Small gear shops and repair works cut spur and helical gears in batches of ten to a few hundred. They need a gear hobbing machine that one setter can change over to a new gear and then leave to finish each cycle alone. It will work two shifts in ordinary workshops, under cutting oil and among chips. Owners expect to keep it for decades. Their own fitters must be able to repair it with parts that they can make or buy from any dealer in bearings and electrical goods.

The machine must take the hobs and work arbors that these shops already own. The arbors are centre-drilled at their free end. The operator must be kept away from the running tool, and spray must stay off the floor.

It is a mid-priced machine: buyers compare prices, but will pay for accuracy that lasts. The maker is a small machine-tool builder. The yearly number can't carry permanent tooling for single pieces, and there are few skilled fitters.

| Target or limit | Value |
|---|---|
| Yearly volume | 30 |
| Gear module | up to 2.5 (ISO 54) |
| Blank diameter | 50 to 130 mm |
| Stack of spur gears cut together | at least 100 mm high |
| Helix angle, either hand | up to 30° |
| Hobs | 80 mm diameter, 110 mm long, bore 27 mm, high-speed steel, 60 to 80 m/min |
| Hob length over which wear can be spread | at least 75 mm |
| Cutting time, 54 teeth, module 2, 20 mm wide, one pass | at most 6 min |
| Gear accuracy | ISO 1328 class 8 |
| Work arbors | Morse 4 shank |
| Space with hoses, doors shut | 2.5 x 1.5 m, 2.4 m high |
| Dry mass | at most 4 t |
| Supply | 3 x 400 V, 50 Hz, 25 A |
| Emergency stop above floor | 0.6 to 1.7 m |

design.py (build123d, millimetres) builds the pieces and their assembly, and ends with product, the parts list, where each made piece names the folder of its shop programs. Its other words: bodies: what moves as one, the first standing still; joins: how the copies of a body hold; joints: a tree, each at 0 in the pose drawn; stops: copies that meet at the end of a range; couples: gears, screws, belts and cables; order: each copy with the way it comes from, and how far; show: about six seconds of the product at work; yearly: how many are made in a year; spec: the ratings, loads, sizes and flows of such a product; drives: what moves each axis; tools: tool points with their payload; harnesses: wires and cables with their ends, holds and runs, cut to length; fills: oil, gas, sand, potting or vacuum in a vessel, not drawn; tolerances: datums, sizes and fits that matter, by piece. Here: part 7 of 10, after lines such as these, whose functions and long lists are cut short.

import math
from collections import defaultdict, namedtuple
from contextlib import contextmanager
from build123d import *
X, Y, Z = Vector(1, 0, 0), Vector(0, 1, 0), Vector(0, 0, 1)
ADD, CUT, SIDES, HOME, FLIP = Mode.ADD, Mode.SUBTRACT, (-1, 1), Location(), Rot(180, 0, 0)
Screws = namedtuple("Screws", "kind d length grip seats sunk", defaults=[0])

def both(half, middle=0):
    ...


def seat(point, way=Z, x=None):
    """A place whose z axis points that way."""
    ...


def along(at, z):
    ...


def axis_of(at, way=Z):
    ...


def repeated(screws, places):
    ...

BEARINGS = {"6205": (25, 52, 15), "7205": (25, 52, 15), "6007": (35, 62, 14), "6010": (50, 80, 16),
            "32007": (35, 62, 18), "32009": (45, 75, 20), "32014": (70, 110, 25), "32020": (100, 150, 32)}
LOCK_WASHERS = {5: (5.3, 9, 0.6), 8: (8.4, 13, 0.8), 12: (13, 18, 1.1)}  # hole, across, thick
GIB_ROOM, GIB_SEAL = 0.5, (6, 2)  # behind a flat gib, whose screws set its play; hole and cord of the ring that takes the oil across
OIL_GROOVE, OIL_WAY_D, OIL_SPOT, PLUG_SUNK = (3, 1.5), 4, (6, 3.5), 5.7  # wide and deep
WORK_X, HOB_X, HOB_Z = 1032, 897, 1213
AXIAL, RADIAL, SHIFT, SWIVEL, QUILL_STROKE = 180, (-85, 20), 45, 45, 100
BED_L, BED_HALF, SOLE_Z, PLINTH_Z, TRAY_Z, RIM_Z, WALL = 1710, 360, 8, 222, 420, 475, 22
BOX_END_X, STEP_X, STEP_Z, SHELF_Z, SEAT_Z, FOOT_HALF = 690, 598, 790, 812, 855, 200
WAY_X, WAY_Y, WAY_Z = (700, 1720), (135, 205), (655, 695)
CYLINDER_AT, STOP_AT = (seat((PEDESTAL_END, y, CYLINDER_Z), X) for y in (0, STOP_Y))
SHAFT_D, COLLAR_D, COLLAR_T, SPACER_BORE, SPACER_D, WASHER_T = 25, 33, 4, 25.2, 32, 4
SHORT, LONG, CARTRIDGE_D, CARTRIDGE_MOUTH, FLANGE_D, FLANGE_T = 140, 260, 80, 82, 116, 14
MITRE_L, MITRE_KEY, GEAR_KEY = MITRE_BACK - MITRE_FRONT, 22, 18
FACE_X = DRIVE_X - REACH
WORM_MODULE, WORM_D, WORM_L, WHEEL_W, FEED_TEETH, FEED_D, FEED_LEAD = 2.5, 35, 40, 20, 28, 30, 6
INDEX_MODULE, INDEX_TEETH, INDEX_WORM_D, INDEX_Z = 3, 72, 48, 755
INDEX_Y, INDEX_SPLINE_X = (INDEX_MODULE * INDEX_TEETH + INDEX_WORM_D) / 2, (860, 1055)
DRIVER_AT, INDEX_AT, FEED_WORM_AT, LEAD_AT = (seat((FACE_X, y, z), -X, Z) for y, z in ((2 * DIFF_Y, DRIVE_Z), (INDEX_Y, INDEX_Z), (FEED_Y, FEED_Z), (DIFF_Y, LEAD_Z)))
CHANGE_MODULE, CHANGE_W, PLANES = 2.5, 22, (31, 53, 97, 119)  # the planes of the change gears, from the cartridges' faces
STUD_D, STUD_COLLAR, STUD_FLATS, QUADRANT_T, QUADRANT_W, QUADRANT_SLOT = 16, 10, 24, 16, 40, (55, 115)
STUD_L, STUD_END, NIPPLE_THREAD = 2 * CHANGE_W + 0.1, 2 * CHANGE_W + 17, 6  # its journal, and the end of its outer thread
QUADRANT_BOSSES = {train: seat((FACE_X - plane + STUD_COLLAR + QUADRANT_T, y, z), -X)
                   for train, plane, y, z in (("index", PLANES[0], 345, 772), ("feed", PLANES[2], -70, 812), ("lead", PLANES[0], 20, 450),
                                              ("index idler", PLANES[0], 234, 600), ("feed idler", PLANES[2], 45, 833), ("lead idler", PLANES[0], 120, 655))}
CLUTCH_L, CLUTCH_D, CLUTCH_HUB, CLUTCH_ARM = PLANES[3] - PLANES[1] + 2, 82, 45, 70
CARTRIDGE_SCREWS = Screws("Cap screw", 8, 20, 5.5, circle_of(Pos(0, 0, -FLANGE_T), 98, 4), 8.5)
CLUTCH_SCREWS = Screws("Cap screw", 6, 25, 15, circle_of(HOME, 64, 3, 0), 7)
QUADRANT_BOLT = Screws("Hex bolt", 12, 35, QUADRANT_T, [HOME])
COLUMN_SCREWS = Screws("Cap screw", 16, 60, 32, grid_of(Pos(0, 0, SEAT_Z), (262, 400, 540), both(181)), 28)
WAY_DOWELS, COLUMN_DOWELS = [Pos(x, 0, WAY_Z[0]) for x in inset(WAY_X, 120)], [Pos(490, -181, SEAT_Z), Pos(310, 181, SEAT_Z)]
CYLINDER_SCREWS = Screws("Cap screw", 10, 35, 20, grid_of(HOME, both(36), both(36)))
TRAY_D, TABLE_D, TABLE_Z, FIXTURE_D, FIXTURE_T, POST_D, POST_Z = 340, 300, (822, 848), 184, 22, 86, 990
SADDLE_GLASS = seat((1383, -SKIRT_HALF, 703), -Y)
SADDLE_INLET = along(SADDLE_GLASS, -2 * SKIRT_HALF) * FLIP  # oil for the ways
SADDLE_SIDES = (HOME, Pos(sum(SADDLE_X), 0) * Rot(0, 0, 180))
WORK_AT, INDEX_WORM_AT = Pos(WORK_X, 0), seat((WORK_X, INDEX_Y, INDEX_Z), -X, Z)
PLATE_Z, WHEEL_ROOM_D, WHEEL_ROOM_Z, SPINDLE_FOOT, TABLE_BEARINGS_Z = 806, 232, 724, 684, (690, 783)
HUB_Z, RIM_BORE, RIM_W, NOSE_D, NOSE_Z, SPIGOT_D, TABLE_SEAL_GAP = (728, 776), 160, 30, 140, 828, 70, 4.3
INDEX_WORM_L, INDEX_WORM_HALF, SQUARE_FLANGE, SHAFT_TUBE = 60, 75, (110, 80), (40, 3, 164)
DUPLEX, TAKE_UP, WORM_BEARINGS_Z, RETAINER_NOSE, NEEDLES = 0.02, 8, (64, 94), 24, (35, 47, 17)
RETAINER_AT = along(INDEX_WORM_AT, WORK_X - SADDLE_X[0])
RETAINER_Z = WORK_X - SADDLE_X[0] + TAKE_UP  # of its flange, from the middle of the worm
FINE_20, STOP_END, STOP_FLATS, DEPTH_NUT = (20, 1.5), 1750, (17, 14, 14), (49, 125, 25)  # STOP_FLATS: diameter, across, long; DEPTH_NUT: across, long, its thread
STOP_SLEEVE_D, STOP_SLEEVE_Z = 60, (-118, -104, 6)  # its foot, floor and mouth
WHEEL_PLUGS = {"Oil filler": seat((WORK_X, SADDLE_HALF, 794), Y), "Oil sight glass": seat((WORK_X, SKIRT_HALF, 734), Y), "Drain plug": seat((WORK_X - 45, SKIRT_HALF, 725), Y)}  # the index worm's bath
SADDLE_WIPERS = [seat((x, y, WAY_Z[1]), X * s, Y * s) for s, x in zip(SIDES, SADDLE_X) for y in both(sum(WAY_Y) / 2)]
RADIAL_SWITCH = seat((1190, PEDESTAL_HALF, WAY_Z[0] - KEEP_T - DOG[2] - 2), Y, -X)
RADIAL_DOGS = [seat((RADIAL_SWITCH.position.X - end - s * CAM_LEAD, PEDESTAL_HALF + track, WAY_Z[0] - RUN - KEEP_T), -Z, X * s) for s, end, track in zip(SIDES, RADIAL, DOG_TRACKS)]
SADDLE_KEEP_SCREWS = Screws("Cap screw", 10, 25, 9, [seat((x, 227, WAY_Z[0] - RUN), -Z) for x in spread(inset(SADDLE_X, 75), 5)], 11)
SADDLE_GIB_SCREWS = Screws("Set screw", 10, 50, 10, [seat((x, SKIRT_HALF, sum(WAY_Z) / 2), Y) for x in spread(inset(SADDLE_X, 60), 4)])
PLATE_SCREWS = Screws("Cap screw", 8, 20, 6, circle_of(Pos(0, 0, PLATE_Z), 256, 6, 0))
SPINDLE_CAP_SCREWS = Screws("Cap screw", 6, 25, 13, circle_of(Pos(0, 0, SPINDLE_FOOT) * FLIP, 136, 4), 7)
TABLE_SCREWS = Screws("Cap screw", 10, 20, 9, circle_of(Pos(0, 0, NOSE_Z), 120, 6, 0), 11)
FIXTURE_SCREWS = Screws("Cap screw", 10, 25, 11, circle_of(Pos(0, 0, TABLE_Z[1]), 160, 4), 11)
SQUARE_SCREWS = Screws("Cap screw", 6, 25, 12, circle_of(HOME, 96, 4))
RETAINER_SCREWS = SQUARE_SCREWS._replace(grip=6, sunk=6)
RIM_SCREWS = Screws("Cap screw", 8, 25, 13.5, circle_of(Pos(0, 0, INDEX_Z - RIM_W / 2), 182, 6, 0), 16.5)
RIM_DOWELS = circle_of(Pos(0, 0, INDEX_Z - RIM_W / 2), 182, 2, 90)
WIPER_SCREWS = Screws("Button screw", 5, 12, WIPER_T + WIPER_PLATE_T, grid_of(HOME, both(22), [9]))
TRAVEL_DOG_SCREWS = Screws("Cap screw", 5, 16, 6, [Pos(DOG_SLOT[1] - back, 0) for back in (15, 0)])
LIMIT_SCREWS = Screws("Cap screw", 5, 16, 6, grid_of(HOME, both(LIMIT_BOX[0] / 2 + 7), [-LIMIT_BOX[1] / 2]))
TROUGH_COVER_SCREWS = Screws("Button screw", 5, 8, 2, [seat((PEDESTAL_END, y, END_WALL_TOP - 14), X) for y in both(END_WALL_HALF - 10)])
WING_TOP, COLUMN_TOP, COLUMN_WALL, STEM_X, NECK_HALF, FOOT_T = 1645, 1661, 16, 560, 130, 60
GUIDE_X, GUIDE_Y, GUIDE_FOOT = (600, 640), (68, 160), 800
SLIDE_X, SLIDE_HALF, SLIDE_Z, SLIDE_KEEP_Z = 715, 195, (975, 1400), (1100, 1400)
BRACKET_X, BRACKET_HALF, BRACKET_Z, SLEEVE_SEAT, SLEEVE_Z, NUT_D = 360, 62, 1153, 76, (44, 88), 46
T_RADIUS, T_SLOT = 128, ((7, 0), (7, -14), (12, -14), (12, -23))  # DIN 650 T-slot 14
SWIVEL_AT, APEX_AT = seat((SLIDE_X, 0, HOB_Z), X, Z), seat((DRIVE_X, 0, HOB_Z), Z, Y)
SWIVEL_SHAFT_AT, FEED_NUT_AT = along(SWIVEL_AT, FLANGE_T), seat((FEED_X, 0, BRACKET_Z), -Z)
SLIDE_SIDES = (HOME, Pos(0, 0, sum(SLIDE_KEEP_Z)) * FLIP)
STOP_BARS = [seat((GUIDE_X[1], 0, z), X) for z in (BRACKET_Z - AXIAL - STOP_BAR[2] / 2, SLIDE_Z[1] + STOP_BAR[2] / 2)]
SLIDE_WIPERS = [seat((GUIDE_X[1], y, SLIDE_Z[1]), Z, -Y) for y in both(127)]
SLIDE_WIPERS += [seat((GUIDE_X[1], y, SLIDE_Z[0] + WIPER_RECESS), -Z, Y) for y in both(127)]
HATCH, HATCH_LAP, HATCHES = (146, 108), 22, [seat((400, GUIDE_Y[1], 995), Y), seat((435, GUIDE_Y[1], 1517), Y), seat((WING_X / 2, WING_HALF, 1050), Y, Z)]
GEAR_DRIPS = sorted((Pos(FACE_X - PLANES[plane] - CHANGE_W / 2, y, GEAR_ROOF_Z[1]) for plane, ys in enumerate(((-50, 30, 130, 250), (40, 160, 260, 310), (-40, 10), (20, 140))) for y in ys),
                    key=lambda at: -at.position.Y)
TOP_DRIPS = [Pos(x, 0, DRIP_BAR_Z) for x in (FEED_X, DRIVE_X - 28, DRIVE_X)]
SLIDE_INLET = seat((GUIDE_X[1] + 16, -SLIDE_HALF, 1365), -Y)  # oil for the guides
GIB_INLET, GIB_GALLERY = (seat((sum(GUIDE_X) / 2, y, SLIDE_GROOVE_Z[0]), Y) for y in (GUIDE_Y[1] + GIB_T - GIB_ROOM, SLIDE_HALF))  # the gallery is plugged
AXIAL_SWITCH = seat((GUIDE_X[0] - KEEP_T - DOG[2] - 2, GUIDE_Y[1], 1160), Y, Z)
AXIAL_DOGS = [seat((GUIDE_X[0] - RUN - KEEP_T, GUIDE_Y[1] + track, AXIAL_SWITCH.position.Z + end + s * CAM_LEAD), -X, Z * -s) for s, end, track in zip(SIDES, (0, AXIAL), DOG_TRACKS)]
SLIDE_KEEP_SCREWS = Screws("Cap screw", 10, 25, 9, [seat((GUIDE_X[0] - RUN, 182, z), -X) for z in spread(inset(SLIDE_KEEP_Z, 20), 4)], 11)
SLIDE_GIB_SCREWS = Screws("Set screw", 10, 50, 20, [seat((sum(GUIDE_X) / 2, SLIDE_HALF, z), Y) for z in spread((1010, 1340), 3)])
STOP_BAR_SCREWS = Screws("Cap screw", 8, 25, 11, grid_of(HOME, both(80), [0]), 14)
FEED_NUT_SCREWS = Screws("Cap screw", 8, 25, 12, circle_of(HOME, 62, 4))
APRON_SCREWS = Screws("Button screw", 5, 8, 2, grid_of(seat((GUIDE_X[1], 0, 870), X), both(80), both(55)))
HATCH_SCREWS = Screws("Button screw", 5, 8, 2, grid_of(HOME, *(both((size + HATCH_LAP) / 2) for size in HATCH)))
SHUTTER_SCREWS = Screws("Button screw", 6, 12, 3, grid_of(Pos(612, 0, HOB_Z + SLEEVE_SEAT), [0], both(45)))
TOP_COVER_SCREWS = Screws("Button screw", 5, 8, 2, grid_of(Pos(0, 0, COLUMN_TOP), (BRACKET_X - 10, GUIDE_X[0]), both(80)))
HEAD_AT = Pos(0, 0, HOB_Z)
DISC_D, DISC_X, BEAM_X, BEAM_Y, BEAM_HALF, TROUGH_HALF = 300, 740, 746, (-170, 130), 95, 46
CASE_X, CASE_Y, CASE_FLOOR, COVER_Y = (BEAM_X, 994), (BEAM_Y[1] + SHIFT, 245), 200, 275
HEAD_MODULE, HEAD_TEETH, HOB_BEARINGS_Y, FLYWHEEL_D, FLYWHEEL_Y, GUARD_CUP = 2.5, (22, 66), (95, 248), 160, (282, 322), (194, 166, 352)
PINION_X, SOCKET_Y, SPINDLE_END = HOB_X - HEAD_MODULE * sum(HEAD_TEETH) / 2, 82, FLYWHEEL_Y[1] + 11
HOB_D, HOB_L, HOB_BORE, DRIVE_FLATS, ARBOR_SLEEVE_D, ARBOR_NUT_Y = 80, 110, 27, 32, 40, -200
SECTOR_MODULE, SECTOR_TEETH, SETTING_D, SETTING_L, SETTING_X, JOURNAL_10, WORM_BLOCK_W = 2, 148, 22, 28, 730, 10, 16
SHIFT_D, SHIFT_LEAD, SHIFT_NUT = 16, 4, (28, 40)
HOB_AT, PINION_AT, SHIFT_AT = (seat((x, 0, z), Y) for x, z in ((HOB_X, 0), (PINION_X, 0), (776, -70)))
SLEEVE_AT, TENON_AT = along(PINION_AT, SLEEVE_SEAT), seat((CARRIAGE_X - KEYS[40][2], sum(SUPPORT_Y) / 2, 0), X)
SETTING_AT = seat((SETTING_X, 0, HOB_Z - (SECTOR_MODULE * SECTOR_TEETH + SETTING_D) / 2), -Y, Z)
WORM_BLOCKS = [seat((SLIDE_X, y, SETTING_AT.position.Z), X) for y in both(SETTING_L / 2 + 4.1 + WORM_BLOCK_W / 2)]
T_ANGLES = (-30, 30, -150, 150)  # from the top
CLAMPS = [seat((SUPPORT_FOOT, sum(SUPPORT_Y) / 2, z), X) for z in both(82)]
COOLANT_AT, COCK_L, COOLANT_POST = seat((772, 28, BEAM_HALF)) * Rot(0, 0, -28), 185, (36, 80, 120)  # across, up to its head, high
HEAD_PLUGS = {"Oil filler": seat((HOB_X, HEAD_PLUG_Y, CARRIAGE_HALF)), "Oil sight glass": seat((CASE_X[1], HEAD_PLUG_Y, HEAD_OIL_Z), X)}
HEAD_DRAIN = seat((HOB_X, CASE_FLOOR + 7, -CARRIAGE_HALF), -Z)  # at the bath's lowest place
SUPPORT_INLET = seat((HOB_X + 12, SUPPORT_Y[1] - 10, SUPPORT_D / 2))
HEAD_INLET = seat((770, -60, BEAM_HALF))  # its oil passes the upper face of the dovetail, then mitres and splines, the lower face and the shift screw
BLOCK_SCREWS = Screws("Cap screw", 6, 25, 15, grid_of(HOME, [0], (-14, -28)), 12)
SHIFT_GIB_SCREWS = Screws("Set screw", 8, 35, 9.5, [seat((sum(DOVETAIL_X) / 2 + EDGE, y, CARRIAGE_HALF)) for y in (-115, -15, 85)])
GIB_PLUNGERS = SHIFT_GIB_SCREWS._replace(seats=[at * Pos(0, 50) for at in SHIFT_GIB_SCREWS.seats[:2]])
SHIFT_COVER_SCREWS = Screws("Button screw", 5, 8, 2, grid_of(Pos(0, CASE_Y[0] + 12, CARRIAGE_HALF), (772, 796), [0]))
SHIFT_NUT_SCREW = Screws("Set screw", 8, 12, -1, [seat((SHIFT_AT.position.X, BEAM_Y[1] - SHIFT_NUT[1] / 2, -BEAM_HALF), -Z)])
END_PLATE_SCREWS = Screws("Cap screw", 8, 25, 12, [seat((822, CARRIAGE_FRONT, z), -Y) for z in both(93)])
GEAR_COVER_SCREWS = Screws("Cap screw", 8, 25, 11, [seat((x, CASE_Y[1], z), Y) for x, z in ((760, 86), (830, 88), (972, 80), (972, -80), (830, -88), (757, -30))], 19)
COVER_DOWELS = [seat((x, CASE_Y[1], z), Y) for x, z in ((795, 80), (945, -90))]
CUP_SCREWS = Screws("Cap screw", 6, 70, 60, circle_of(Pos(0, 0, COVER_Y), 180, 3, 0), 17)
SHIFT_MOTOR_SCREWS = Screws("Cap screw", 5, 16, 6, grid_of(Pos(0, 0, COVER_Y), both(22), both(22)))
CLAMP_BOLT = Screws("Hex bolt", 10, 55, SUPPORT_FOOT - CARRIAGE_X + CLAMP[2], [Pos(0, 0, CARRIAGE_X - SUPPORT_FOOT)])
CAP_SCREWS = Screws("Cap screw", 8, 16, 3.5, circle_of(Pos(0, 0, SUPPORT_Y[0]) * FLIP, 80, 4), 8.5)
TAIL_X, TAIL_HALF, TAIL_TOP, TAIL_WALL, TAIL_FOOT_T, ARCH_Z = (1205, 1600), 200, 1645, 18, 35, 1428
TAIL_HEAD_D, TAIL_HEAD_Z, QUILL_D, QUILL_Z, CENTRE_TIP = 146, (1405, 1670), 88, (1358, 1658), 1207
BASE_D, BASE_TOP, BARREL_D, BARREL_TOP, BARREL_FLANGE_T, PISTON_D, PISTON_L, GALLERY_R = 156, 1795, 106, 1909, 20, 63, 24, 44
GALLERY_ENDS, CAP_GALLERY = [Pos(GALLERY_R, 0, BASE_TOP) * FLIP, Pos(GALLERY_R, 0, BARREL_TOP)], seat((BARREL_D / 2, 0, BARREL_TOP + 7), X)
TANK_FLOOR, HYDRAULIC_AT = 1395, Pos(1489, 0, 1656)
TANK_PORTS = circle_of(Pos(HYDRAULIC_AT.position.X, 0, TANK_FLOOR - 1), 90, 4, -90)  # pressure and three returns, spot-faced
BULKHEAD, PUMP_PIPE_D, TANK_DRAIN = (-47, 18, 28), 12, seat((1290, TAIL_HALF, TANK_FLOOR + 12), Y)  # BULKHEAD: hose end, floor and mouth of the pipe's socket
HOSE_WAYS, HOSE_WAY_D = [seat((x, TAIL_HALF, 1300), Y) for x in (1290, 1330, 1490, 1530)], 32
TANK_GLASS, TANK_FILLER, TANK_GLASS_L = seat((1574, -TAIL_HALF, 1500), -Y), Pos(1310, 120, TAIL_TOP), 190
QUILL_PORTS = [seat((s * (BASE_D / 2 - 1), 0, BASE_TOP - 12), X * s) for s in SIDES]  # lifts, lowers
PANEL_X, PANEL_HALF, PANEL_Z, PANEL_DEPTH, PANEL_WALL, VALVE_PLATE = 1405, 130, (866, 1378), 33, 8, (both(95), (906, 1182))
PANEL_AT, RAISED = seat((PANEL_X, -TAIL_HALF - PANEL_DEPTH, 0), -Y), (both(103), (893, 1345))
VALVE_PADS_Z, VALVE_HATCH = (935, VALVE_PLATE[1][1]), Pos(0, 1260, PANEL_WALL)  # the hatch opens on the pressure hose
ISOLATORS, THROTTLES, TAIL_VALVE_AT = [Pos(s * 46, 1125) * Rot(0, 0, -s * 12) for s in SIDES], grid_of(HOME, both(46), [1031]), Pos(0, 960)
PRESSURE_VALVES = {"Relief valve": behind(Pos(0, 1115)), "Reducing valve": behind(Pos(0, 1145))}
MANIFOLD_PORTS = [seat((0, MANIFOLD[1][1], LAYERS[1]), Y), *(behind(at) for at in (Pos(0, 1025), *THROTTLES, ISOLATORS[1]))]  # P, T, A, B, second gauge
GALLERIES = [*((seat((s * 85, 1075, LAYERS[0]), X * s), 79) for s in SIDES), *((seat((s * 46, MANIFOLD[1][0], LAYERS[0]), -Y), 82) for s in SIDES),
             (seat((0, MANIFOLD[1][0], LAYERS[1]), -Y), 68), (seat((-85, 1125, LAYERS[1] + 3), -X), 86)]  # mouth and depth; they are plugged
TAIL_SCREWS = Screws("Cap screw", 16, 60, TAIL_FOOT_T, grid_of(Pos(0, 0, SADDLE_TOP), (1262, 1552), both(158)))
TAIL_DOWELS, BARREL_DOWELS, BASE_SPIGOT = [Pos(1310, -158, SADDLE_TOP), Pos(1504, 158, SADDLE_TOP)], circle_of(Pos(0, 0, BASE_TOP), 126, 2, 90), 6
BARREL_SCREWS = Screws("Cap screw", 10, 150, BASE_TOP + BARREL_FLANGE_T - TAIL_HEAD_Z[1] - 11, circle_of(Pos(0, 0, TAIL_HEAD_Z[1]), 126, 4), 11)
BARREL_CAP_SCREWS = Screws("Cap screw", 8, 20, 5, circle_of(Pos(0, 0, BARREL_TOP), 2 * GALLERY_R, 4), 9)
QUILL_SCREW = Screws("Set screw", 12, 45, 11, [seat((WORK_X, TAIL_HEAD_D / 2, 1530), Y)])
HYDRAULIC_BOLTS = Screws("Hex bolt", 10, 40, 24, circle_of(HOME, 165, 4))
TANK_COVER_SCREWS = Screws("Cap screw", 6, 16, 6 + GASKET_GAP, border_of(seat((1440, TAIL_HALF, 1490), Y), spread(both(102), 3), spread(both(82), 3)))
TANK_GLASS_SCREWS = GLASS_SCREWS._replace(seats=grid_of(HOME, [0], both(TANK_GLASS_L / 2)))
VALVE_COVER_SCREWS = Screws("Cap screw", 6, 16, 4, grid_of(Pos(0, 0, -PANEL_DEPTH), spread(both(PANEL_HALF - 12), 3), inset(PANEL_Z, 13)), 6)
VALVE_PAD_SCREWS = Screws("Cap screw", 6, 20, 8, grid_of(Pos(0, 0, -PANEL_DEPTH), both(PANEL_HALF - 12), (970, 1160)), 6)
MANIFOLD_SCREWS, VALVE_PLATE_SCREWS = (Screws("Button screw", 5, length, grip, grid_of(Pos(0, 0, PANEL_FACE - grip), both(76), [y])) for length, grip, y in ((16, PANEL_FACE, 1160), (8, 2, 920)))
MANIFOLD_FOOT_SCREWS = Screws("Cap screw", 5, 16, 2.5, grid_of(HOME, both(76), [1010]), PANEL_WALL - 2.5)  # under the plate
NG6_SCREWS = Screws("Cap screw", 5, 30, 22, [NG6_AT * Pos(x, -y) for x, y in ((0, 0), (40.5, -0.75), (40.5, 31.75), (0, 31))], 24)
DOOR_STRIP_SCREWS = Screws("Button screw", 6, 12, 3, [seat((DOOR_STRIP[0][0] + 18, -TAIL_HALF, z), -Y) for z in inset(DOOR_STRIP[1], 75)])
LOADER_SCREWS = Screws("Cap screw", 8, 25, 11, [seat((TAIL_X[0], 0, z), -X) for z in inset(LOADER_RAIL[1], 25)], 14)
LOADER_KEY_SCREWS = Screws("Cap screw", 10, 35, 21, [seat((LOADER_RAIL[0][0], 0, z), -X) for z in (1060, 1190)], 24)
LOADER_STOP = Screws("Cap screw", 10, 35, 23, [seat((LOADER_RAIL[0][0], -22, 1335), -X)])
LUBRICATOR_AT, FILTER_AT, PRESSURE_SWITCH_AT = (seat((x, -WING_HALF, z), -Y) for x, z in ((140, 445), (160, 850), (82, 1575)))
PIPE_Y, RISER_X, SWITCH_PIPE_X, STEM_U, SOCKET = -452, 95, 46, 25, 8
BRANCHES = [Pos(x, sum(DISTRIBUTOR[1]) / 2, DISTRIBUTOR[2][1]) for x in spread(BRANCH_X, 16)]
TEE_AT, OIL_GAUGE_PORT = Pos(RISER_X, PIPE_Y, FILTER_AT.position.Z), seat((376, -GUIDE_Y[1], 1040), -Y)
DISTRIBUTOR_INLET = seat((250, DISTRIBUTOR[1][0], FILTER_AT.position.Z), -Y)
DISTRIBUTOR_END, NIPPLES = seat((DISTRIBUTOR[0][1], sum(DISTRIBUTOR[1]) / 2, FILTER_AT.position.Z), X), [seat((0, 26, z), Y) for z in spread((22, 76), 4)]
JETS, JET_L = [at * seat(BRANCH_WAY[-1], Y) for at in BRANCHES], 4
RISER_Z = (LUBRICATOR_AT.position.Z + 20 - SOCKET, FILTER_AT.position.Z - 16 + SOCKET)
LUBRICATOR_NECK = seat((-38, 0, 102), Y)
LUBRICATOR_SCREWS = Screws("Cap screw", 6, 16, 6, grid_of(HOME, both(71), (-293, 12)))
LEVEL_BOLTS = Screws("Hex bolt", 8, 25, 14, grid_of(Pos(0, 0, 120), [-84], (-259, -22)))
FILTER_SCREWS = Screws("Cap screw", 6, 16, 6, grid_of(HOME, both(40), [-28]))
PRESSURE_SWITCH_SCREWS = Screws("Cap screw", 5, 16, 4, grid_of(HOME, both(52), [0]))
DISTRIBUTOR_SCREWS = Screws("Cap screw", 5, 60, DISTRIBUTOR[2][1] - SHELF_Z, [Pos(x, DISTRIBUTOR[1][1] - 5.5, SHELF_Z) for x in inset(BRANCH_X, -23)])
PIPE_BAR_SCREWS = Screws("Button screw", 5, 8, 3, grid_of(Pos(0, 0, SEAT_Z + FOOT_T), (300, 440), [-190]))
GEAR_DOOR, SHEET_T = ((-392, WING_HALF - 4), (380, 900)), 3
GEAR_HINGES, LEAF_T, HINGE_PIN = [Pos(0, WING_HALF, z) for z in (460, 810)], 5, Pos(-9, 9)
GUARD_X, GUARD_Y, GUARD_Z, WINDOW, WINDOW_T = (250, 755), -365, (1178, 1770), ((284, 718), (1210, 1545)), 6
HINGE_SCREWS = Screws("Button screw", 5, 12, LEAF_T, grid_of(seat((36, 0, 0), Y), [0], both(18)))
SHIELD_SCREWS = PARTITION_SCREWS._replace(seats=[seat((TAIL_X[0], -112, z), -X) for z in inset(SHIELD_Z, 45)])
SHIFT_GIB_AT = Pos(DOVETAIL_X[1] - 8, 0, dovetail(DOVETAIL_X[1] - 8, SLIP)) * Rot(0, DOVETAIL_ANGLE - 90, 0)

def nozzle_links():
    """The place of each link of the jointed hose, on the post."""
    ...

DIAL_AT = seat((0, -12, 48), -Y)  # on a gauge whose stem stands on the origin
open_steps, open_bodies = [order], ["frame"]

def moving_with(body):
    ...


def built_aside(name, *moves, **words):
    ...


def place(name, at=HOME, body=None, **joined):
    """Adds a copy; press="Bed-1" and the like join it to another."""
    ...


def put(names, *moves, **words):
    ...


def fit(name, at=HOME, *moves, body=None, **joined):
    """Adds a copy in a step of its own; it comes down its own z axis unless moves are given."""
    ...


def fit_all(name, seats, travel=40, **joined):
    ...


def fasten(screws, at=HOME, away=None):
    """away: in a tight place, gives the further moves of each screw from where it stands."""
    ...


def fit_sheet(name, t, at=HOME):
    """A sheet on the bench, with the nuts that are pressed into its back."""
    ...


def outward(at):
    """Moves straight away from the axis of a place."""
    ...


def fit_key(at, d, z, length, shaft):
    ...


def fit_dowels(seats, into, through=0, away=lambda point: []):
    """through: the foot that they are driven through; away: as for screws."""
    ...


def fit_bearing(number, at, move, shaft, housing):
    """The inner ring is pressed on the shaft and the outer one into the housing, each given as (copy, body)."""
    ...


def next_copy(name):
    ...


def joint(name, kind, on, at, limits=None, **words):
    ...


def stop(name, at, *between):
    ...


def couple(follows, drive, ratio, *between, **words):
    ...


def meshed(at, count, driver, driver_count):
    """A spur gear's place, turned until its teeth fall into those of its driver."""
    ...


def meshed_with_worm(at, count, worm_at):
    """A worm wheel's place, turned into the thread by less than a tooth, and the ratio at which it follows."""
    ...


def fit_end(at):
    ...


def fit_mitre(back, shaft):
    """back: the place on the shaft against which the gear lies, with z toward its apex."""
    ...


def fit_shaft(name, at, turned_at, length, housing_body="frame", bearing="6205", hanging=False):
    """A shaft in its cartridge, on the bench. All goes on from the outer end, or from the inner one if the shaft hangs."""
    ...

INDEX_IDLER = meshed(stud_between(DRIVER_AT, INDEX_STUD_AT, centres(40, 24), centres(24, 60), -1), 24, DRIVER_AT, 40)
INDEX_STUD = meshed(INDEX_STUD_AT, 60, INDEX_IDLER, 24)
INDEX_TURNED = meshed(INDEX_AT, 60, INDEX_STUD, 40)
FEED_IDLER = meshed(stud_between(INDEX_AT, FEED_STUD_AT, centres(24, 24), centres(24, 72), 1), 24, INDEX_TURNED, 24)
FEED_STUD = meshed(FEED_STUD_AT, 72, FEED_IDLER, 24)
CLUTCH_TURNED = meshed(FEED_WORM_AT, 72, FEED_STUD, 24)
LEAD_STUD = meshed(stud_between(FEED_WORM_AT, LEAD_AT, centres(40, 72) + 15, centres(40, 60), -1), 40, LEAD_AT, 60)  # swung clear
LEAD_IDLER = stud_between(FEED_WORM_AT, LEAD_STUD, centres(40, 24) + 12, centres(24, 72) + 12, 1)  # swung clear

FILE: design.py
def build_change_gears():
    out = -X * 220

    def gear_on(shaft, at, count, plane):
        fit_key(at, SHAFT_D, PLANES[plane] + CHANGE_W / 2, GEAR_KEY, shaft)
        return fit(f"Change gear {count}", along(at, PLANES[plane]), out)

    def stud(train, at, plane, body):
        boss, pin = QUADRANT_BOSSES[train], along(at, PLANES[plane])
        foot = along(pin, -STUD_COLLAR - QUADRANT_T)
        with built_aside(f"{train} quadrant", out):
            fit("Quadrant", seat(boss.position, -X, (foot.position - boss.position).normalized()))
            fit("Gear stud", pin)
            fit("Grease nipple", along(pin, STUD_END))
            fit("Nut M12", foot * FLIP)
        fasten(QUADRANT_BOLT, boss)
        fit("Gear sleeve", pin, out, body=body)

    def pair_on(at, plane, *counts):
        gears = [fit(f"Change gear {count}" if count else "Idler collar", along(at, PLANES[plane + k]), out) for k, count in enumerate(counts)]
        with moving_with("frame"):
            for name, z in (("Stud washer", 0), ("Lock washer 12", WASHER_T), ("Nut M12", WASHER_T + LOCK_WASHERS[12][2])):
                fit(name, along(at, PLANES[plane] + STUD_L + z), -X * 20)
        return gears

    for train, at, plane, body in (("index", INDEX_STUD, 0, "index stud"), ("index idler", INDEX_IDLER, 0, "index idler"), ("lead", LEAD_STUD, 0, "frame"), ("lead idler", LEAD_IDLER, 0, "frame")):
        stud(train, at, plane, body)
    with moving_with("index shaft"):
        fit("Short collar", INDEX_AT, out)
        index_gear = gear_on("Index shaft-1", INDEX_TURNED, 60, 0)
    with moving_with("index stud"):
        index_pair = pair_on(INDEX_STUD, 0, 40, 60)
    with moving_with("index idler"):
        _, index_idler = pair_on(INDEX_IDLER, 0, None, 24)
    with moving_with("index driver"):
        fit("Middle collar", DRIVER_AT, out)
        driver_gear = gear_on("Index driver shaft-1", DRIVER_AT, 40, 1)
        fit_end(along(DRIVER_AT, PLANES[1] + CHANGE_W))
    pair_on(LEAD_IDLER, 0, 24, None)
    pair_on(LEAD_STUD, 0, 72, 40)
    fit("Middle collar", LEAD_AT, out)
    gear_on("Lead worm-1", LEAD_AT, 60, 1)
    fit_end(along(LEAD_AT, PLANES[1] + CHANGE_W))

    pin = fit("Clutch pin", FEED_WORM_AT * Pos(CLUTCH_ARM, 0, -FLANGE_T - 15), out, press="Bed-1")
    with moving_with("feed worm"):
        gear_on("Feed worm-1", FEED_WORM_AT, 40, 0)
        fit_key(FEED_WORM_AT, SHAFT_D, PLANES[1] + CHANGE_W / 2, GEAR_KEY, "Feed worm-1")
        put([place("Clutch rotor", along(FEED_WORM_AT, PLANES[1])), place("Clutch coil", along(FEED_WORM_AT, PLANES[1]), "frame", press=pin),
             place("Clutch armature", along(CLUTCH_TURNED, PLANES[1]), "clutch gear")], out)
        with moving_with("clutch gear"):
            clutch_gear = fit("Clutch gear", along(CLUTCH_TURNED, PLANES[2]), out)
            fasten(CLUTCH_SCREWS, along(CLUTCH_TURNED, PLANES[2]))
        fit_end(along(FEED_WORM_AT, PLANES[1] + CLUTCH_L))
    stud("feed", FEED_STUD, 2, "feed stud")
    stud("feed idler", FEED_IDLER, 2, "feed idler")
    with moving_with("feed idler"):
        _, feed_idler = pair_on(FEED_IDLER, 2, None, 24)
    with moving_with("feed stud"):
        feed_pair = pair_on(FEED_STUD, 2, 24, 72)
    with moving_with("index shaft"):
        fit_key(INDEX_TURNED, SHAFT_D, PLANES[3] + CHANGE_W / 2, GEAR_KEY, "Index shaft-1")
        fit("Long collar", along(INDEX_TURNED, PLANES[1]), out)
        feed_gear = fit("Change gear 24", along(INDEX_TURNED, PLANES[3]), out)
        fit_end(along(INDEX_AT, PLANES[3] + CHANGE_W))

    for body, at, plane in (("index idler", INDEX_IDLER, 1), ("index stud", INDEX_STUD, 1), ("feed idler", FEED_IDLER, 3), ("feed stud", FEED_STUD, 3), ("clutch gear", FEED_WORM_AT, 2)):
        joint(body, "hinge", "frame", along(at, PLANES[plane]))
    couple("index idler", "index driver", -40 / 24, index_idler, driver_gear)
    couple("index stud", "index idler", -24 / 60, index_pair[1], index_idler)
    couple("index shaft", "index stud", -40 / 60, index_gear, index_pair[0])
    couple("feed idler", "index shaft", -1, feed_idler, feed_gear)
    couple("feed stud", "feed idler", -24 / 72, feed_pair[1], feed_idler)
    couple("clutch gear", "feed stud", -24 / 72, clutch_gear, feed_pair[0])


def fit_gib_screws(screws):
    fasten(screws)
    fit_all(f"Nut M{screws.d}", screws.seats, 20)


def fit_screwed(name, at, screws, travel=30):
    copy = fit(name, at, axis_of(at * screws.seats[0]) * travel)
    fasten(screws, at)
    return copy


def fit_wipers(seats):
    for at in seats:
        aside = Y * math.copysign(300, at.position.Y)
        for name in ("Way wiper", "Wiper plate"):
            fit(name, at, axis_of(at) * 20, aside)
        fasten(WIPER_SCREWS, at, lambda _: [axis_of(at) * 10, aside])


def build_saddle():
    worm_at = along(INDEX_TURNED, FACE_X - WORK_X)
    rim_at, ratio = meshed_with_worm(WORK_AT, INDEX_TEETH, worm_at)
    saddle, worm_shaft, spindle = ("Saddle-1", "radial"), ("Index worm-1", "index worm"), ("Work spindle-1", "table")
    fit("Shaft tube", seat((BOX_END_X - 30, INDEX_Y, INDEX_Z), X), X * 420, glue="Bed-1")
    with built_aside("saddle", X * 266, Z * 150), moving_with("radial"):
        fit("Saddle")
        fit("Needle bearing", along(INDEX_WORM_AT, -INDEX_WORM_HALF), -X * 300, press=saddle[0])
        with built_aside("work spindle", Z * 220), moving_with("table"):
            fit("Work spindle", rim_at)
            fit_bearing("32020", along(WORK_AT, TABLE_BEARINGS_Z[1]), -Z * 170, spindle, ("Bearing plate-1", "radial"))
            fit("Bearing plate", WORK_AT, -Z * 170, body="radial")
            fit_key(rim_at, 85, sum(HUB_Z) / 2, 36, spindle[0])
            with built_aside("index wheel", -Z * 130):
                hub = fit("Index wheel hub", rim_at, press=spindle[0])
                fit("Index wheel rim", rim_at, press=hub)
                fasten(RIM_SCREWS, rim_at)
                fit_all("Dowel 10x28", [along(rim_at * at, -12) for at in RIM_DOWELS], 50, press=hub)
        fasten(PLATE_SCREWS, WORK_AT)
        fit_bearing("32014", along(WORK_AT, TABLE_BEARINGS_Z[0]), -Z * 70, spindle, saddle)
        fit("Lock nut KMK14", along(WORK_AT, TABLE_BEARINGS_Z[0]) * FLIP, body="table")
        cap = fit_screwed("Spindle cap", WORK_AT, SPINDLE_CAP_SCREWS)
        fit("Shaft seal 65", along(WORK_AT, SPINDLE_FOOT - 10) * FLIP, press=cap)
        with built_aside("index worm", -X * 8 * math.pi * INDEX_MODULE, -X * 220, lead=math.pi * INDEX_MODULE, at=worm_at.position):
            retainer = ("Worm retainer-1", "radial")
            fit("Index worm", worm_at, body="index worm")
            fit_bearing("32007", along(INDEX_WORM_AT, WORM_BEARINGS_Z[0]), -X * 70, worm_shaft, retainer)
            fit("Worm retainer", INDEX_WORM_AT, -X * 70)
            fit_bearing("32007", along(INDEX_WORM_AT, WORM_BEARINGS_Z[1]), -X * 170, worm_shaft, retainer)
            fit("Lock nut KMK7", along(INDEX_WORM_AT, WORM_BEARINGS_Z[1] + BEARINGS["32007"][2]), -X * 150, body="index worm")
            fit("Shaft seal 40", along(INDEX_WORM_AT, RETAINER_Z + SQUARE_SCREWS.grip + RETAINER_NOSE - 8), press=retainer[0])
            fit("O-ring 74", along(INDEX_WORM_AT, RETAINER_Z - 20), X * 270)
        for at in (RETAINER_AT * screw for screw in RETAINER_SCREWS.seats):
            fit("Worm spacer", at, *outward(RETAINER_AT)(at.position))
        fasten(RETAINER_SCREWS, along(RETAINER_AT, TAKE_UP))
        fit("O-ring 160", along(WORK_AT, TABLE_Z[0] - TABLE_SEAL_GAP / 2))
        with moving_with("table"):
            fit_screwed("Table", rim_at, TABLE_SCREWS, 60)
            fit_screwed("Fixture", rim_at, FIXTURE_SCREWS)
        for name, at in (*WHEEL_PLUGS.items(), ("Oil sight glass", SADDLE_GLASS), ("Oil fitting", SADDLE_INLET)):
            fit(name, at)
    with moving_with("radial"):
        fit("Saddle gib", HOME, X * 900)
        fit_gib_screws(SADDLE_GIB_SCREWS)
        for at in SADDLE_SIDES:
            fit("Saddle keep plate", at, X * 900)
            fasten(SADDLE_KEEP_SCREWS, at, lambda point: [Vector(-40, 0, -10), Y * point.Y])
        fit_wipers(SADDLE_WIPERS)
        put([place("Radial cylinder", CYLINDER_AT, "frame"), place("Radial piston rod", CYLINDER_AT)], X * 340)
        fit("Stop sleeve", STOP_AT, X * 240, body="frame", press="Bed-1")
        fit("Stop rod", STOP_AT, X * 440)
        nut_at = along(STOP_AT, STOP_SLEEVE_Z[1] - RADIAL[0])
        fit("Depth nut", nut_at, X * 170)
        fit("Thin nut M20", along(nut_at, DEPTH_NUT[1]))
        for at in RADIAL_DOGS:
            fit("Travel dog", at, -Z * 30)
            fasten(TRAVEL_DOG_SCREWS, at, lambda _: [-Z * 10, Y * 200])
    fasten(CYLINDER_SCREWS, CYLINDER_AT)
    fit_screwed("Trough cover", HOME, TROUGH_COVER_SCREWS, 250)
    fit_screwed("Limit switch", RADIAL_SWITCH, LIMIT_SCREWS)
    joint("radial", "slide", "frame", seat((WORK_X, 0, WAY_Z[1]), X), RADIAL)
    stop("radial", RADIAL[0], "Depth nut-1", "Stop sleeve-1")
    stop("radial", RADIAL[1], "Radial piston rod-1", "Radial cylinder-1")
    joint("index worm", "hinge", "radial", worm_at)
    joint("table", "hinge", "radial", along(WORK_AT, INDEX_Z))
    couple("index worm", "index shaft", 1, "Index worm-1", "Index shaft-1")
    couple("table", "index worm", ratio, "Index wheel rim-1", "Index worm-1")


def fit_sliding_mitre(at, body, travel):
    on, width = open_bodies[-1], BEARINGS["6007"][2]
    with built_aside(body, axis_of(at) * travel), moving_with(body):
        gear, housing = (next_copy("Sliding mitre"), body), (fit("Sleeve housing", at, body=on), on)
        fit_bearing("6007", along(at, SLEEVE_Z[0]), axis_of(at) * -40, gear, housing)
        fit("Sleeve spacer", along(at, SLEEVE_Z[0] + width))
        fit_bearing("6007", along(at, SLEEVE_Z[1] - width), axis_of(at) * 40, gear, housing)
        fit("Sliding mitre", at, axis_of(at) * -70)  # pressed in with the far inner ring on a hollow anvil
        fit("Lock nut KMK7", along(at, SLEEVE_Z[1]))
    fasten(SQUARE_SCREWS, along(at, SLEEVE_SEAT))
    joint(body, "hinge", on, along(at, sum(SLEEVE_Z) / 2))
    return gear[0]

def build_column():
    """Gives the mitre gear that drives the head."""
    with built_aside("column", Z * 640):
        column = fit("Column")
        for at in GEAR_DRIPS:
            to_hatch = HATCHES[2].position - at.position
            fit("Drip nozzle", at, Z * to_hatch.Z, X * to_hatch.X, Y * (to_hatch.Y + 50), press=column)
    fasten(COLUMN_SCREWS)
    fit_dowels(COLUMN_DOWELS, "Bed-1", FOOT_T)
    fit_screwed("Stop bar", STOP_BARS[0], STOP_BAR_SCREWS)
    fit_screwed("Apron", HOME, APRON_SCREWS)
    joint("axial", "slide", "frame", seat((GUIDE_X[1], 0, HOB_Z)), (-AXIAL, 0))
    with moving_with("axial"):
        with built_aside("hob slide", Z * 720):
            fit("Expander plug", along(GIB_GALLERY, -PLUG_SUNK), press=fit("Hob slide"))
            fit_screwed("Feed nut", FEED_NUT_AT, FEED_NUT_SCREWS, 60)
            sleeve_gear = fit_sliding_mitre(APEX_AT, "slide mitre", 70)
            fit_screwed("Shutter", HOME, SHUTTER_SCREWS, 130)
            with built_aside("swivel shaft", X * 200), moving_with("swivel shaft"):
                shaft = fit_shaft("Swivel shaft", SWIVEL_SHAFT_AT, SWIVEL_SHAFT_AT, SHORT, "axial")
                inner, outer = (fit_mitre(at, shaft) for at in (along(SWIVEL_SHAFT_AT, -SHORT - COLLAR_T) * FLIP, SWIVEL_SHAFT_AT))
            fasten(CARTRIDGE_SCREWS, SWIVEL_SHAFT_AT)
            fit("Oil fitting", SLIDE_INLET)
        with built_aside("slide gib", Z * 720):
            fit("Slide gib")
            fit("O-ring 6", along(GIB_INLET, GIB_ROOM - 0.375 * GIB_SEAL[1]))
        fit_gib_screws(SLIDE_GIB_SCREWS)
        for at, s in zip(SLIDE_SIDES, (1, -1)):
            fit("Slide keep plate", at, Y * s * 70)
            fasten(SLIDE_KEEP_SCREWS, at)
        fit_wipers(SLIDE_WIPERS)
        for at in AXIAL_DOGS:
            fit_screwed("Travel dog", at, TRAVEL_DOG_SCREWS)
    fit_screwed("Limit switch", AXIAL_SWITCH, LIMIT_SCREWS)
    fit_screwed("Stop bar", STOP_BARS[1], STOP_BAR_SCREWS, 100)
    with built_aside("top cover", Z * 250):
        top = fit("Top cover")
        fit_all("Drip nozzle", TOP_DRIPS, 25, press=fit("Drip bar", HOME, -Z * 20, weld=top))
    fasten(TOP_COVER_SCREWS)
    stop("axial", -AXIAL, "Hob slide-1", "Stop bar-1")
    stop("axial", 0, "Hob slide-1", "Stop bar-2")
    joint("swivel shaft", "hinge", "axial", along(SWIVEL_SHAFT_AT, -SHORT / 2))
    couple("slide mitre", "swivel shaft", -1, sleeve_gear, inner)
    couple("spline shaft", "slide mitre", 1, "Spline shaft-1", sleeve_gear)
    couple("feed screw", "axial", -360 / FEED_LEAD, "Feed screw-1", "Feed nut-1")
    return outer


def build_carriage():
    hob_at, pinion_at, shift_at = (HEAD_AT * at for at in (HOB_AT, PINION_AT, SHIFT_AT))
    spindle_at = meshed(hob_at, HEAD_TEETH[1], pinion_at, HEAD_TEETH[0])
    carriage, lid, pinion, spindle = (fit("Carriage", HEAD_AT, Y * 360), "shift"), ("Gear cover-1", "shift"), ("Pinion shaft-1", "pinion"), ("Hob spindle-1", "hob")
    fit("Shift gib", HEAD_AT * SHIFT_GIB_AT, -Y * 380)
    fit_gib_screws(repeated(SHIFT_GIB_SCREWS, [HEAD_AT]))
    for k, at in enumerate(repeated(GIB_PLUNGERS, [HEAD_AT]).seats, 1):
        with built_aside(f"gib plunger {k}", Z * 40):
            fit("Gib plunger", at)
            fit("Nut M8", at, -Z * 40)
    fit_screwed("Shift cover", HEAD_AT, SHIFT_COVER_SCREWS)
    fit_screwed("End plate", HEAD_AT, END_PLATE_SCREWS)
    fit("Shift screw", shift_at, Y * 220, body="shift screw")
    fit("Shaft seal 25", along(pinion_at, CASE_FLOOR - 22), Y * 80, press=carriage[0])
    with built_aside("pinion", Y * 290), moving_with("pinion"):
        fit("Pinion shaft", pinion_at)
        fit_bearing("6205", along(pinion_at, CASE_FLOOR - 15), -Y * 240, pinion, carriage)
    with moving_with("hob"):
        with built_aside("hob spindle", -Y * 280):
            fit("Hob spindle", spindle_at)
            fit_bearing("32009", along(hob_at, HOB_BEARINGS_Y[0]), Y * 260, spindle, carriage)
            fit("Spindle spacer", along(hob_at, HOB_BEARINGS_Y[0] + BEARINGS["32009"][2]), Y * 240)
            fit_key(spindle_at, 45, (CASE_FLOOR + HOB_BEARINGS_Y[1]) / 2, 36, spindle[0])
        fit("Spindle gear", spindle_at, Y * 150, press=spindle[0])
    fit_bearing("6205", along(pinion_at, CASE_Y[1]), Y * 30, pinion, lid)
    fit("Shaft seal 55", along(hob_at, SOCKET_Y + 2), -Y * 40, press=carriage[0])
    fit_screwed("Gear cover", HEAD_AT, GEAR_COVER_SCREWS, 110)
    fit_all("Dowel 10x28", [along(HEAD_AT * at, -14) for at in COVER_DOWELS], 50, press=carriage[0])
    fit_bearing("32009", along(hob_at, HOB_BEARINGS_Y[1]), Y * 100, spindle, lid)
    fit("Shaft seal 55", along(hob_at, COVER_Y - 6), Y * 80, press=lid[0])
    with moving_with("hob"):
        fit_key(spindle_at, 40, (HOB_BEARINGS_Y[1] + BEARINGS["32009"][2] + FLYWHEEL_Y[1]) / 2, 36, spindle[0])
        fit("Flywheel", spindle_at, Y * 80)
        fit("Lock nut KMK7", along(hob_at, FLYWHEEL_Y[1]))
        with built_aside("hob arbor", -Y * 130):
            arbor = fit("Hob arbor", spindle_at)
            fit_key(spindle_at, HOB_BORE, 0, 100, arbor)
            fit("Hob", spindle_at, -Y * 300)
            fit("Arbor sleeve", along(hob_at, ARBOR_NUT_Y), -Y * 190)
            fit("Arbor nut", along(hob_at, ARBOR_NUT_Y) * FLIP)
        fit("Drawbar", hob_at, Y * 190)
    fit_screwed("Flywheel guard", hob_at, CUP_SCREWS, 90)
    put([place("Shift motor", shift_at), place("Shift motor shaft", shift_at, "shift screw")], Y * 40)
    fasten(SHIFT_MOTOR_SCREWS, shift_at)
    fit("Key 12x36", HEAD_AT * TENON_AT, X * 8, Z * 120, press=carriage[0])
    with built_aside("outboard support", -Y * 110):
        support = fit("Outboard support", HEAD_AT)
        fit("Outboard bush", hob_at, Y * 80, press=support)
        fit_screwed("Support cap", hob_at, CAP_SCREWS)
        fit("Oil fitting", HEAD_AT * SUPPORT_INLET)
    for at in CLAMPS:
        fit_screwed("Support clamp", HEAD_AT * at, CLAMP_BOLT)
    for name, at in (*HEAD_PLUGS.items(), ("Gallery plug", HEAD_DRAIN)):
        fit(name, HEAD_AT * at)
    for name, at in (("hob", hob_at), ("pinion", pinion_at), ("shift screw", shift_at)):
        joint(name, "hinge", "shift", along(at, CASE_FLOOR))
    couple("pinion", "hob", -HEAD_TEETH[1] / HEAD_TEETH[0], pinion[0], "Spindle gear-1")
    couple("shift screw", "shift", 360 / SHIFT_LEAD, "Shift screw-1", "Shift nut-1")


def build_head(driving_mitre):
    joint("swivel", "hinge", "axial", SWIVEL_AT, both(SWIVEL), holds_by=["T-bolt-1", "Hob slide-1"])
    joint("shift", "slide", "swivel", HEAD_AT * HOB_AT, both(SHIFT))
    bolts = [SWIVEL_AT * Rot(0, 0, angle) * Pos(T_RADIUS, 0) for angle in T_ANGLES]
    with moving_with("swivel"):
        for at, angle in zip(bolts, T_ANGLES):
            put([place("T-bolt", at)], X * 40, turn={"at": SWIVEL_AT.position, "axis": X, "angle": (270 - angle) % 360 - 180})
        with built_aside("hob head", X * 62, Z * 500):
            body = fit("Swivel body", HEAD_AT)
            sleeve_gear = fit_sliding_mitre(HEAD_AT * PINION_AT, "head mitre", 130)
            fit("Shift nut", along(HEAD_AT * SHIFT_AT, BEAM_Y[1]), press=body)
            fasten(SHIFT_NUT_SCREW, HEAD_AT)
            with moving_with("shift"):
                build_carriage()
        fit_all("Stud washer", [along(at, DISC_X - SLIDE_X) for at in bolts], 20)
        fit_all("Nut M12", [along(at, DISC_X - SLIDE_X + WASHER_T) for at in bolts], 20)
        post_at = HEAD_AT * COOLANT_AT
        first, *_, last = (post_at * at for at in nozzle_links())
        fit("Coolant post", post_at)
        fit("Oil fitting", HEAD_AT * HEAD_INLET)
        fit("Coolant cock", along(post_at, COOLANT_POST[2]))
        put([place("Hose socket", first), place("Jointed hose", post_at), place("Nozzle", last)], axis_of(first) * 20)
    with moving_with("axial"):
        with built_aside("setting worm", -Z * 30, X * 40):
            fit("Setting worm", SETTING_AT, body="setting worm")
            for at, s in zip(WORM_BLOCKS, SIDES):
                fit("Worm block", at, Y * s * 50)
        fasten(repeated(BLOCK_SCREWS, WORM_BLOCKS))
    stop("shift", -SHIFT, "Carriage-1", body)
    stop("shift", SHIFT, "End plate-1", body)
    joint("setting worm", "hinge", "axial", SETTING_AT)
    couple("setting worm", "swivel", 1 / meshed_with_worm(SWIVEL_AT, SECTOR_TEETH, SETTING_AT)[1], "Setting worm-1", body)
    couple("head mitre", "pinion", 1, sleeve_gear, "Pinion shaft-1")
    couple("swivel shaft", "head mitre", 1, driving_mitre, sleeve_gear)


def fit_gauge(at):
    put([place("Gauge", at), place("Gauge dial", at * DIAL_AT)], axis_of(at) * 15)


def build_valve_panel():
    on_panel = lambda seats: [PANEL_AT * at for at in seats]
    with built_aside("valve panel", -Y * 130):
        fit("Valve cover", PANEL_AT)
        with built_aside("manifold", Y * 60):
            fit("Manifold", PANEL_AT)
            for at, _ in GALLERIES:
                fit("Gallery plug", PANEL_AT * at)
            for at in on_panel(MANIFOLD_PORTS):
                fit("Hose fitting", at)
            for name, at in PRESSURE_VALVES.items():
                fit(name, PANEL_AT * at)
            fit_screwed("Infeed valve", PANEL_AT, NG6_SCREWS)
        fasten(MANIFOLD_FOOT_SCREWS, PANEL_AT)
        fit_screwed("Valve plate", PANEL_AT, VALVE_PLATE_SCREWS)
        fit_screwed("Hatch cover", PANEL_AT * VALVE_HATCH, HATCH_SCREWS)
        fasten(MANIFOLD_SCREWS, PANEL_AT)
        fit_all("Throttle valve", on_panel(THROTTLES), 60)
        fit_all("Gauge isolator", on_panel(ISOLATORS), 60)
        for at in on_panel(ISOLATORS):
            fit_gauge(at * seat((0, 44, 30), Y))
        fit("Tail valve", PANEL_AT * TAIL_VALVE_AT, Y * 60)
        fit("Valve lever", PANEL_AT * TAIL_VALVE_AT)
    fasten(VALVE_COVER_SCREWS, PANEL_AT)
    fasten(VALVE_PAD_SCREWS, PANEL_AT)


def build_tail():
    through_opening = lambda point: [Vector(PANEL_X - point.X, 0, 80), Y * point.Y]
    fit("Tail column", HOME, Z * 200)
    fasten(TAIL_SCREWS, away=through_opening)
    fit_dowels(TAIL_DOWELS, "Saddle-1", TAIL_FOOT_T, through_opening)
    with moving_with("quill"):
        fit("Quill", WORK_AT, Z * 330)
        fit("Live centre", WORK_AT, -Z * 110, press="Quill-1")
    fit_gib_screws(QUILL_SCREW)
    with built_aside("cylinder base", Z * 40):
        base = fit("Cylinder base", WORK_AT)
        fit("O-ring 28", along(WORK_AT, BASE_TOP - 28))
    with built_aside("tail piston", Z * 180), moving_with("quill"):
        fit("Tail piston", WORK_AT)
        fit("O-ring 57", along(WORK_AT, BARREL_TOP - PISTON_L + 17))
    with built_aside("cylinder barrel", Z * 130):
        fit("Cylinder barrel", WORK_AT)
        for at in GALLERY_ENDS:
            fit("O-ring 65", WORK_AT * at * Pos(-GALLERY_R, 0, -1.2))
            fit("O-ring 6", along(WORK_AT * at, -0.75))
    fasten(BARREL_SCREWS, WORK_AT)
    fit_all("Dowel 10x28", [along(WORK_AT * at, -12) for at in BARREL_DOWELS], press=base)
    cap = fit_screwed("Cylinder cap", WORK_AT, BARREL_CAP_SCREWS)
    fit("Expander plug", along(WORK_AT * CAP_GALLERY, -PLUG_SUNK), press=cap)
    for at in QUILL_PORTS:
        fit("Hose fitting", WORK_AT * at)
    unions = fit_all("Bulkhead union", TANK_PORTS, 330)
    fit("Hydraulic pump", HYDRAULIC_AT, Z * 280, crimp=unions[0])  # the union's nut is tightened through the clean-out opening
    fit("Hydraulic motor", HYDRAULIC_AT, Z * 70)
    fasten(HYDRAULIC_BOLTS, HYDRAULIC_AT, outward(HYDRAULIC_AT))
    fit("Oil filler", TANK_FILLER)
    fit("Drain plug", TANK_DRAIN)
    fit_all("Hose grommet", HOSE_WAYS, press="Tail column-1")
    fit_screwed("Tank level glass", TANK_GLASS, TANK_GLASS_SCREWS)
    build_valve_panel()
    fit("Tank gasket", HOME, Y * 20)
    for name, screws in (("Tank cover", TANK_COVER_SCREWS), ("Door strip", DOOR_STRIP_SCREWS), ("Tail shield", SHIELD_SCREWS), ("Loader rail", LOADER_SCREWS), ("Loader key", LOADER_KEY_SCREWS)):
        fit_screwed(name, HOME, screws, 10)
    fasten(LOADER_STOP)
    joint("quill", "slide", "radial", along(WORK_AT, sum(TAIL_HEAD_Z) / 2), (-QUILL_STROKE, 0))
    stop("quill", -QUILL_STROKE, "Tail piston-1", "Cylinder base-1")
    stop("quill", 0, "Tail piston-1", "Cylinder cap-1")


def build_lubrication():
    with built_aside("oil distributor", Z * 0.2, -Y * 90):
        fit("Pipe bar")
        pipes = fit_all("Oil pipe", BRANCHES, 80, solder="Oil distributor-1")
        fit("Oil distributor", HOME, -Z * 20)
        put([place("Metering jet", at, glue=pipe) for at, pipe in zip(JETS, pipes)], Y * 15)
        fit("Oil branch", DISTRIBUTOR_END)
        union = fit("Pipe union", DISTRIBUTOR_INLET)
    fasten(DISTRIBUTOR_SCREWS)
    fasten(PIPE_BAR_SCREWS, away=lambda _: [X * 220, -Y * 300])
    main = fit("Oil main", HOME, -Y * 20, crimp=union)
    fit("Oil filter", FILTER_AT, -X * 12, -Y * 40, crimp=main)
    fasten(FILTER_SCREWS, FILTER_AT)
    tee = fit("Pipe tee", TEE_AT, -X * 20)
    riser = fit("Riser pipe", Pos(RISER_X, PIPE_Y, RISER_Z[0]), -Z * 20, crimp=tee)
    pipe = fit("Switch pipe", HOME, -X * 12, crimp=tee)
    fit("Lubricator", LUBRICATOR_AT, -Z * 12, -Y * 60, crimp=riser)
    fit("Lubricator glass", LUBRICATOR_AT)
    fit_screwed("Lubricator gauge", LUBRICATOR_AT, LEVEL_BOLTS)
    fasten(LUBRICATOR_SCREWS, LUBRICATOR_AT)
    fit("Lubricator cap", LUBRICATOR_AT * LUBRICATOR_NECK, Z * 12, -Y * 100)
    fit("Pressure switch", PRESSURE_SWITCH_AT, Z * 12, -Y * 40, crimp=pipe)
    fasten(PRESSURE_SWITCH_SCREWS, PRESSURE_SWITCH_AT)
    fit("Gauge elbow", OIL_GAUGE_PORT)
    fit_gauge(OIL_GAUGE_PORT * seat((0, 14, 28), Y))


def fit_latch(body, door, at, t, depth, spindle, tongue):
    """A quarter-turn latch in a door of that thickness; its tongue lies at a depth behind the door's face."""
    pair = put([place("Latch body", at), place(spindle, at, body)], axis_of(at) * (depth + 10))
    fit("Panel nut", along(at, -t) * FLIP, axis_of(at) * -depth)
    with moving_with(body):
        catch = fit_screwed(tongue, along(at, -depth) * FLIP, Screws("Button screw", 6, 12, 4, [HOME]), 10)
    joint(body, "hinge", door, at, (0, 90), holds_by=pair)
    return catch


def hang_door(door, sheet, hinges, latches, tongue, frame, more):
    with built_aside(door, Y * 20, -X * 80), moving_with(door):
        leaf = fit_sheet(sheet, SHEET_T)
        for at in hinges:
            put([place("Hinge door leaf", at, weld=leaf), place("Hinge frame leaf", at, "frame")], Y * 60)
        more(leaf)
        catches = [fit_latch(latch, door, at, SHEET_T, SHEET_T + WALL, "Latch spindle", tongue) for latch, at in latches.items()]
    fasten(repeated(HINGE_SCREWS, hinges))
    joint(door, "hinge", "frame", hinges[0] * HINGE_PIN * FLIP, (0, 120), after=dict.fromkeys(latches, 90), holds_by=[catches[0], frame])


def fit_pane(name, screws, *moves):
    fit(name, HOME, *moves)
    fasten(screws)
    fit_all("Stop nut M5", [along(at, -WINDOW_T) * FLIP for at in screws.seats], 15)
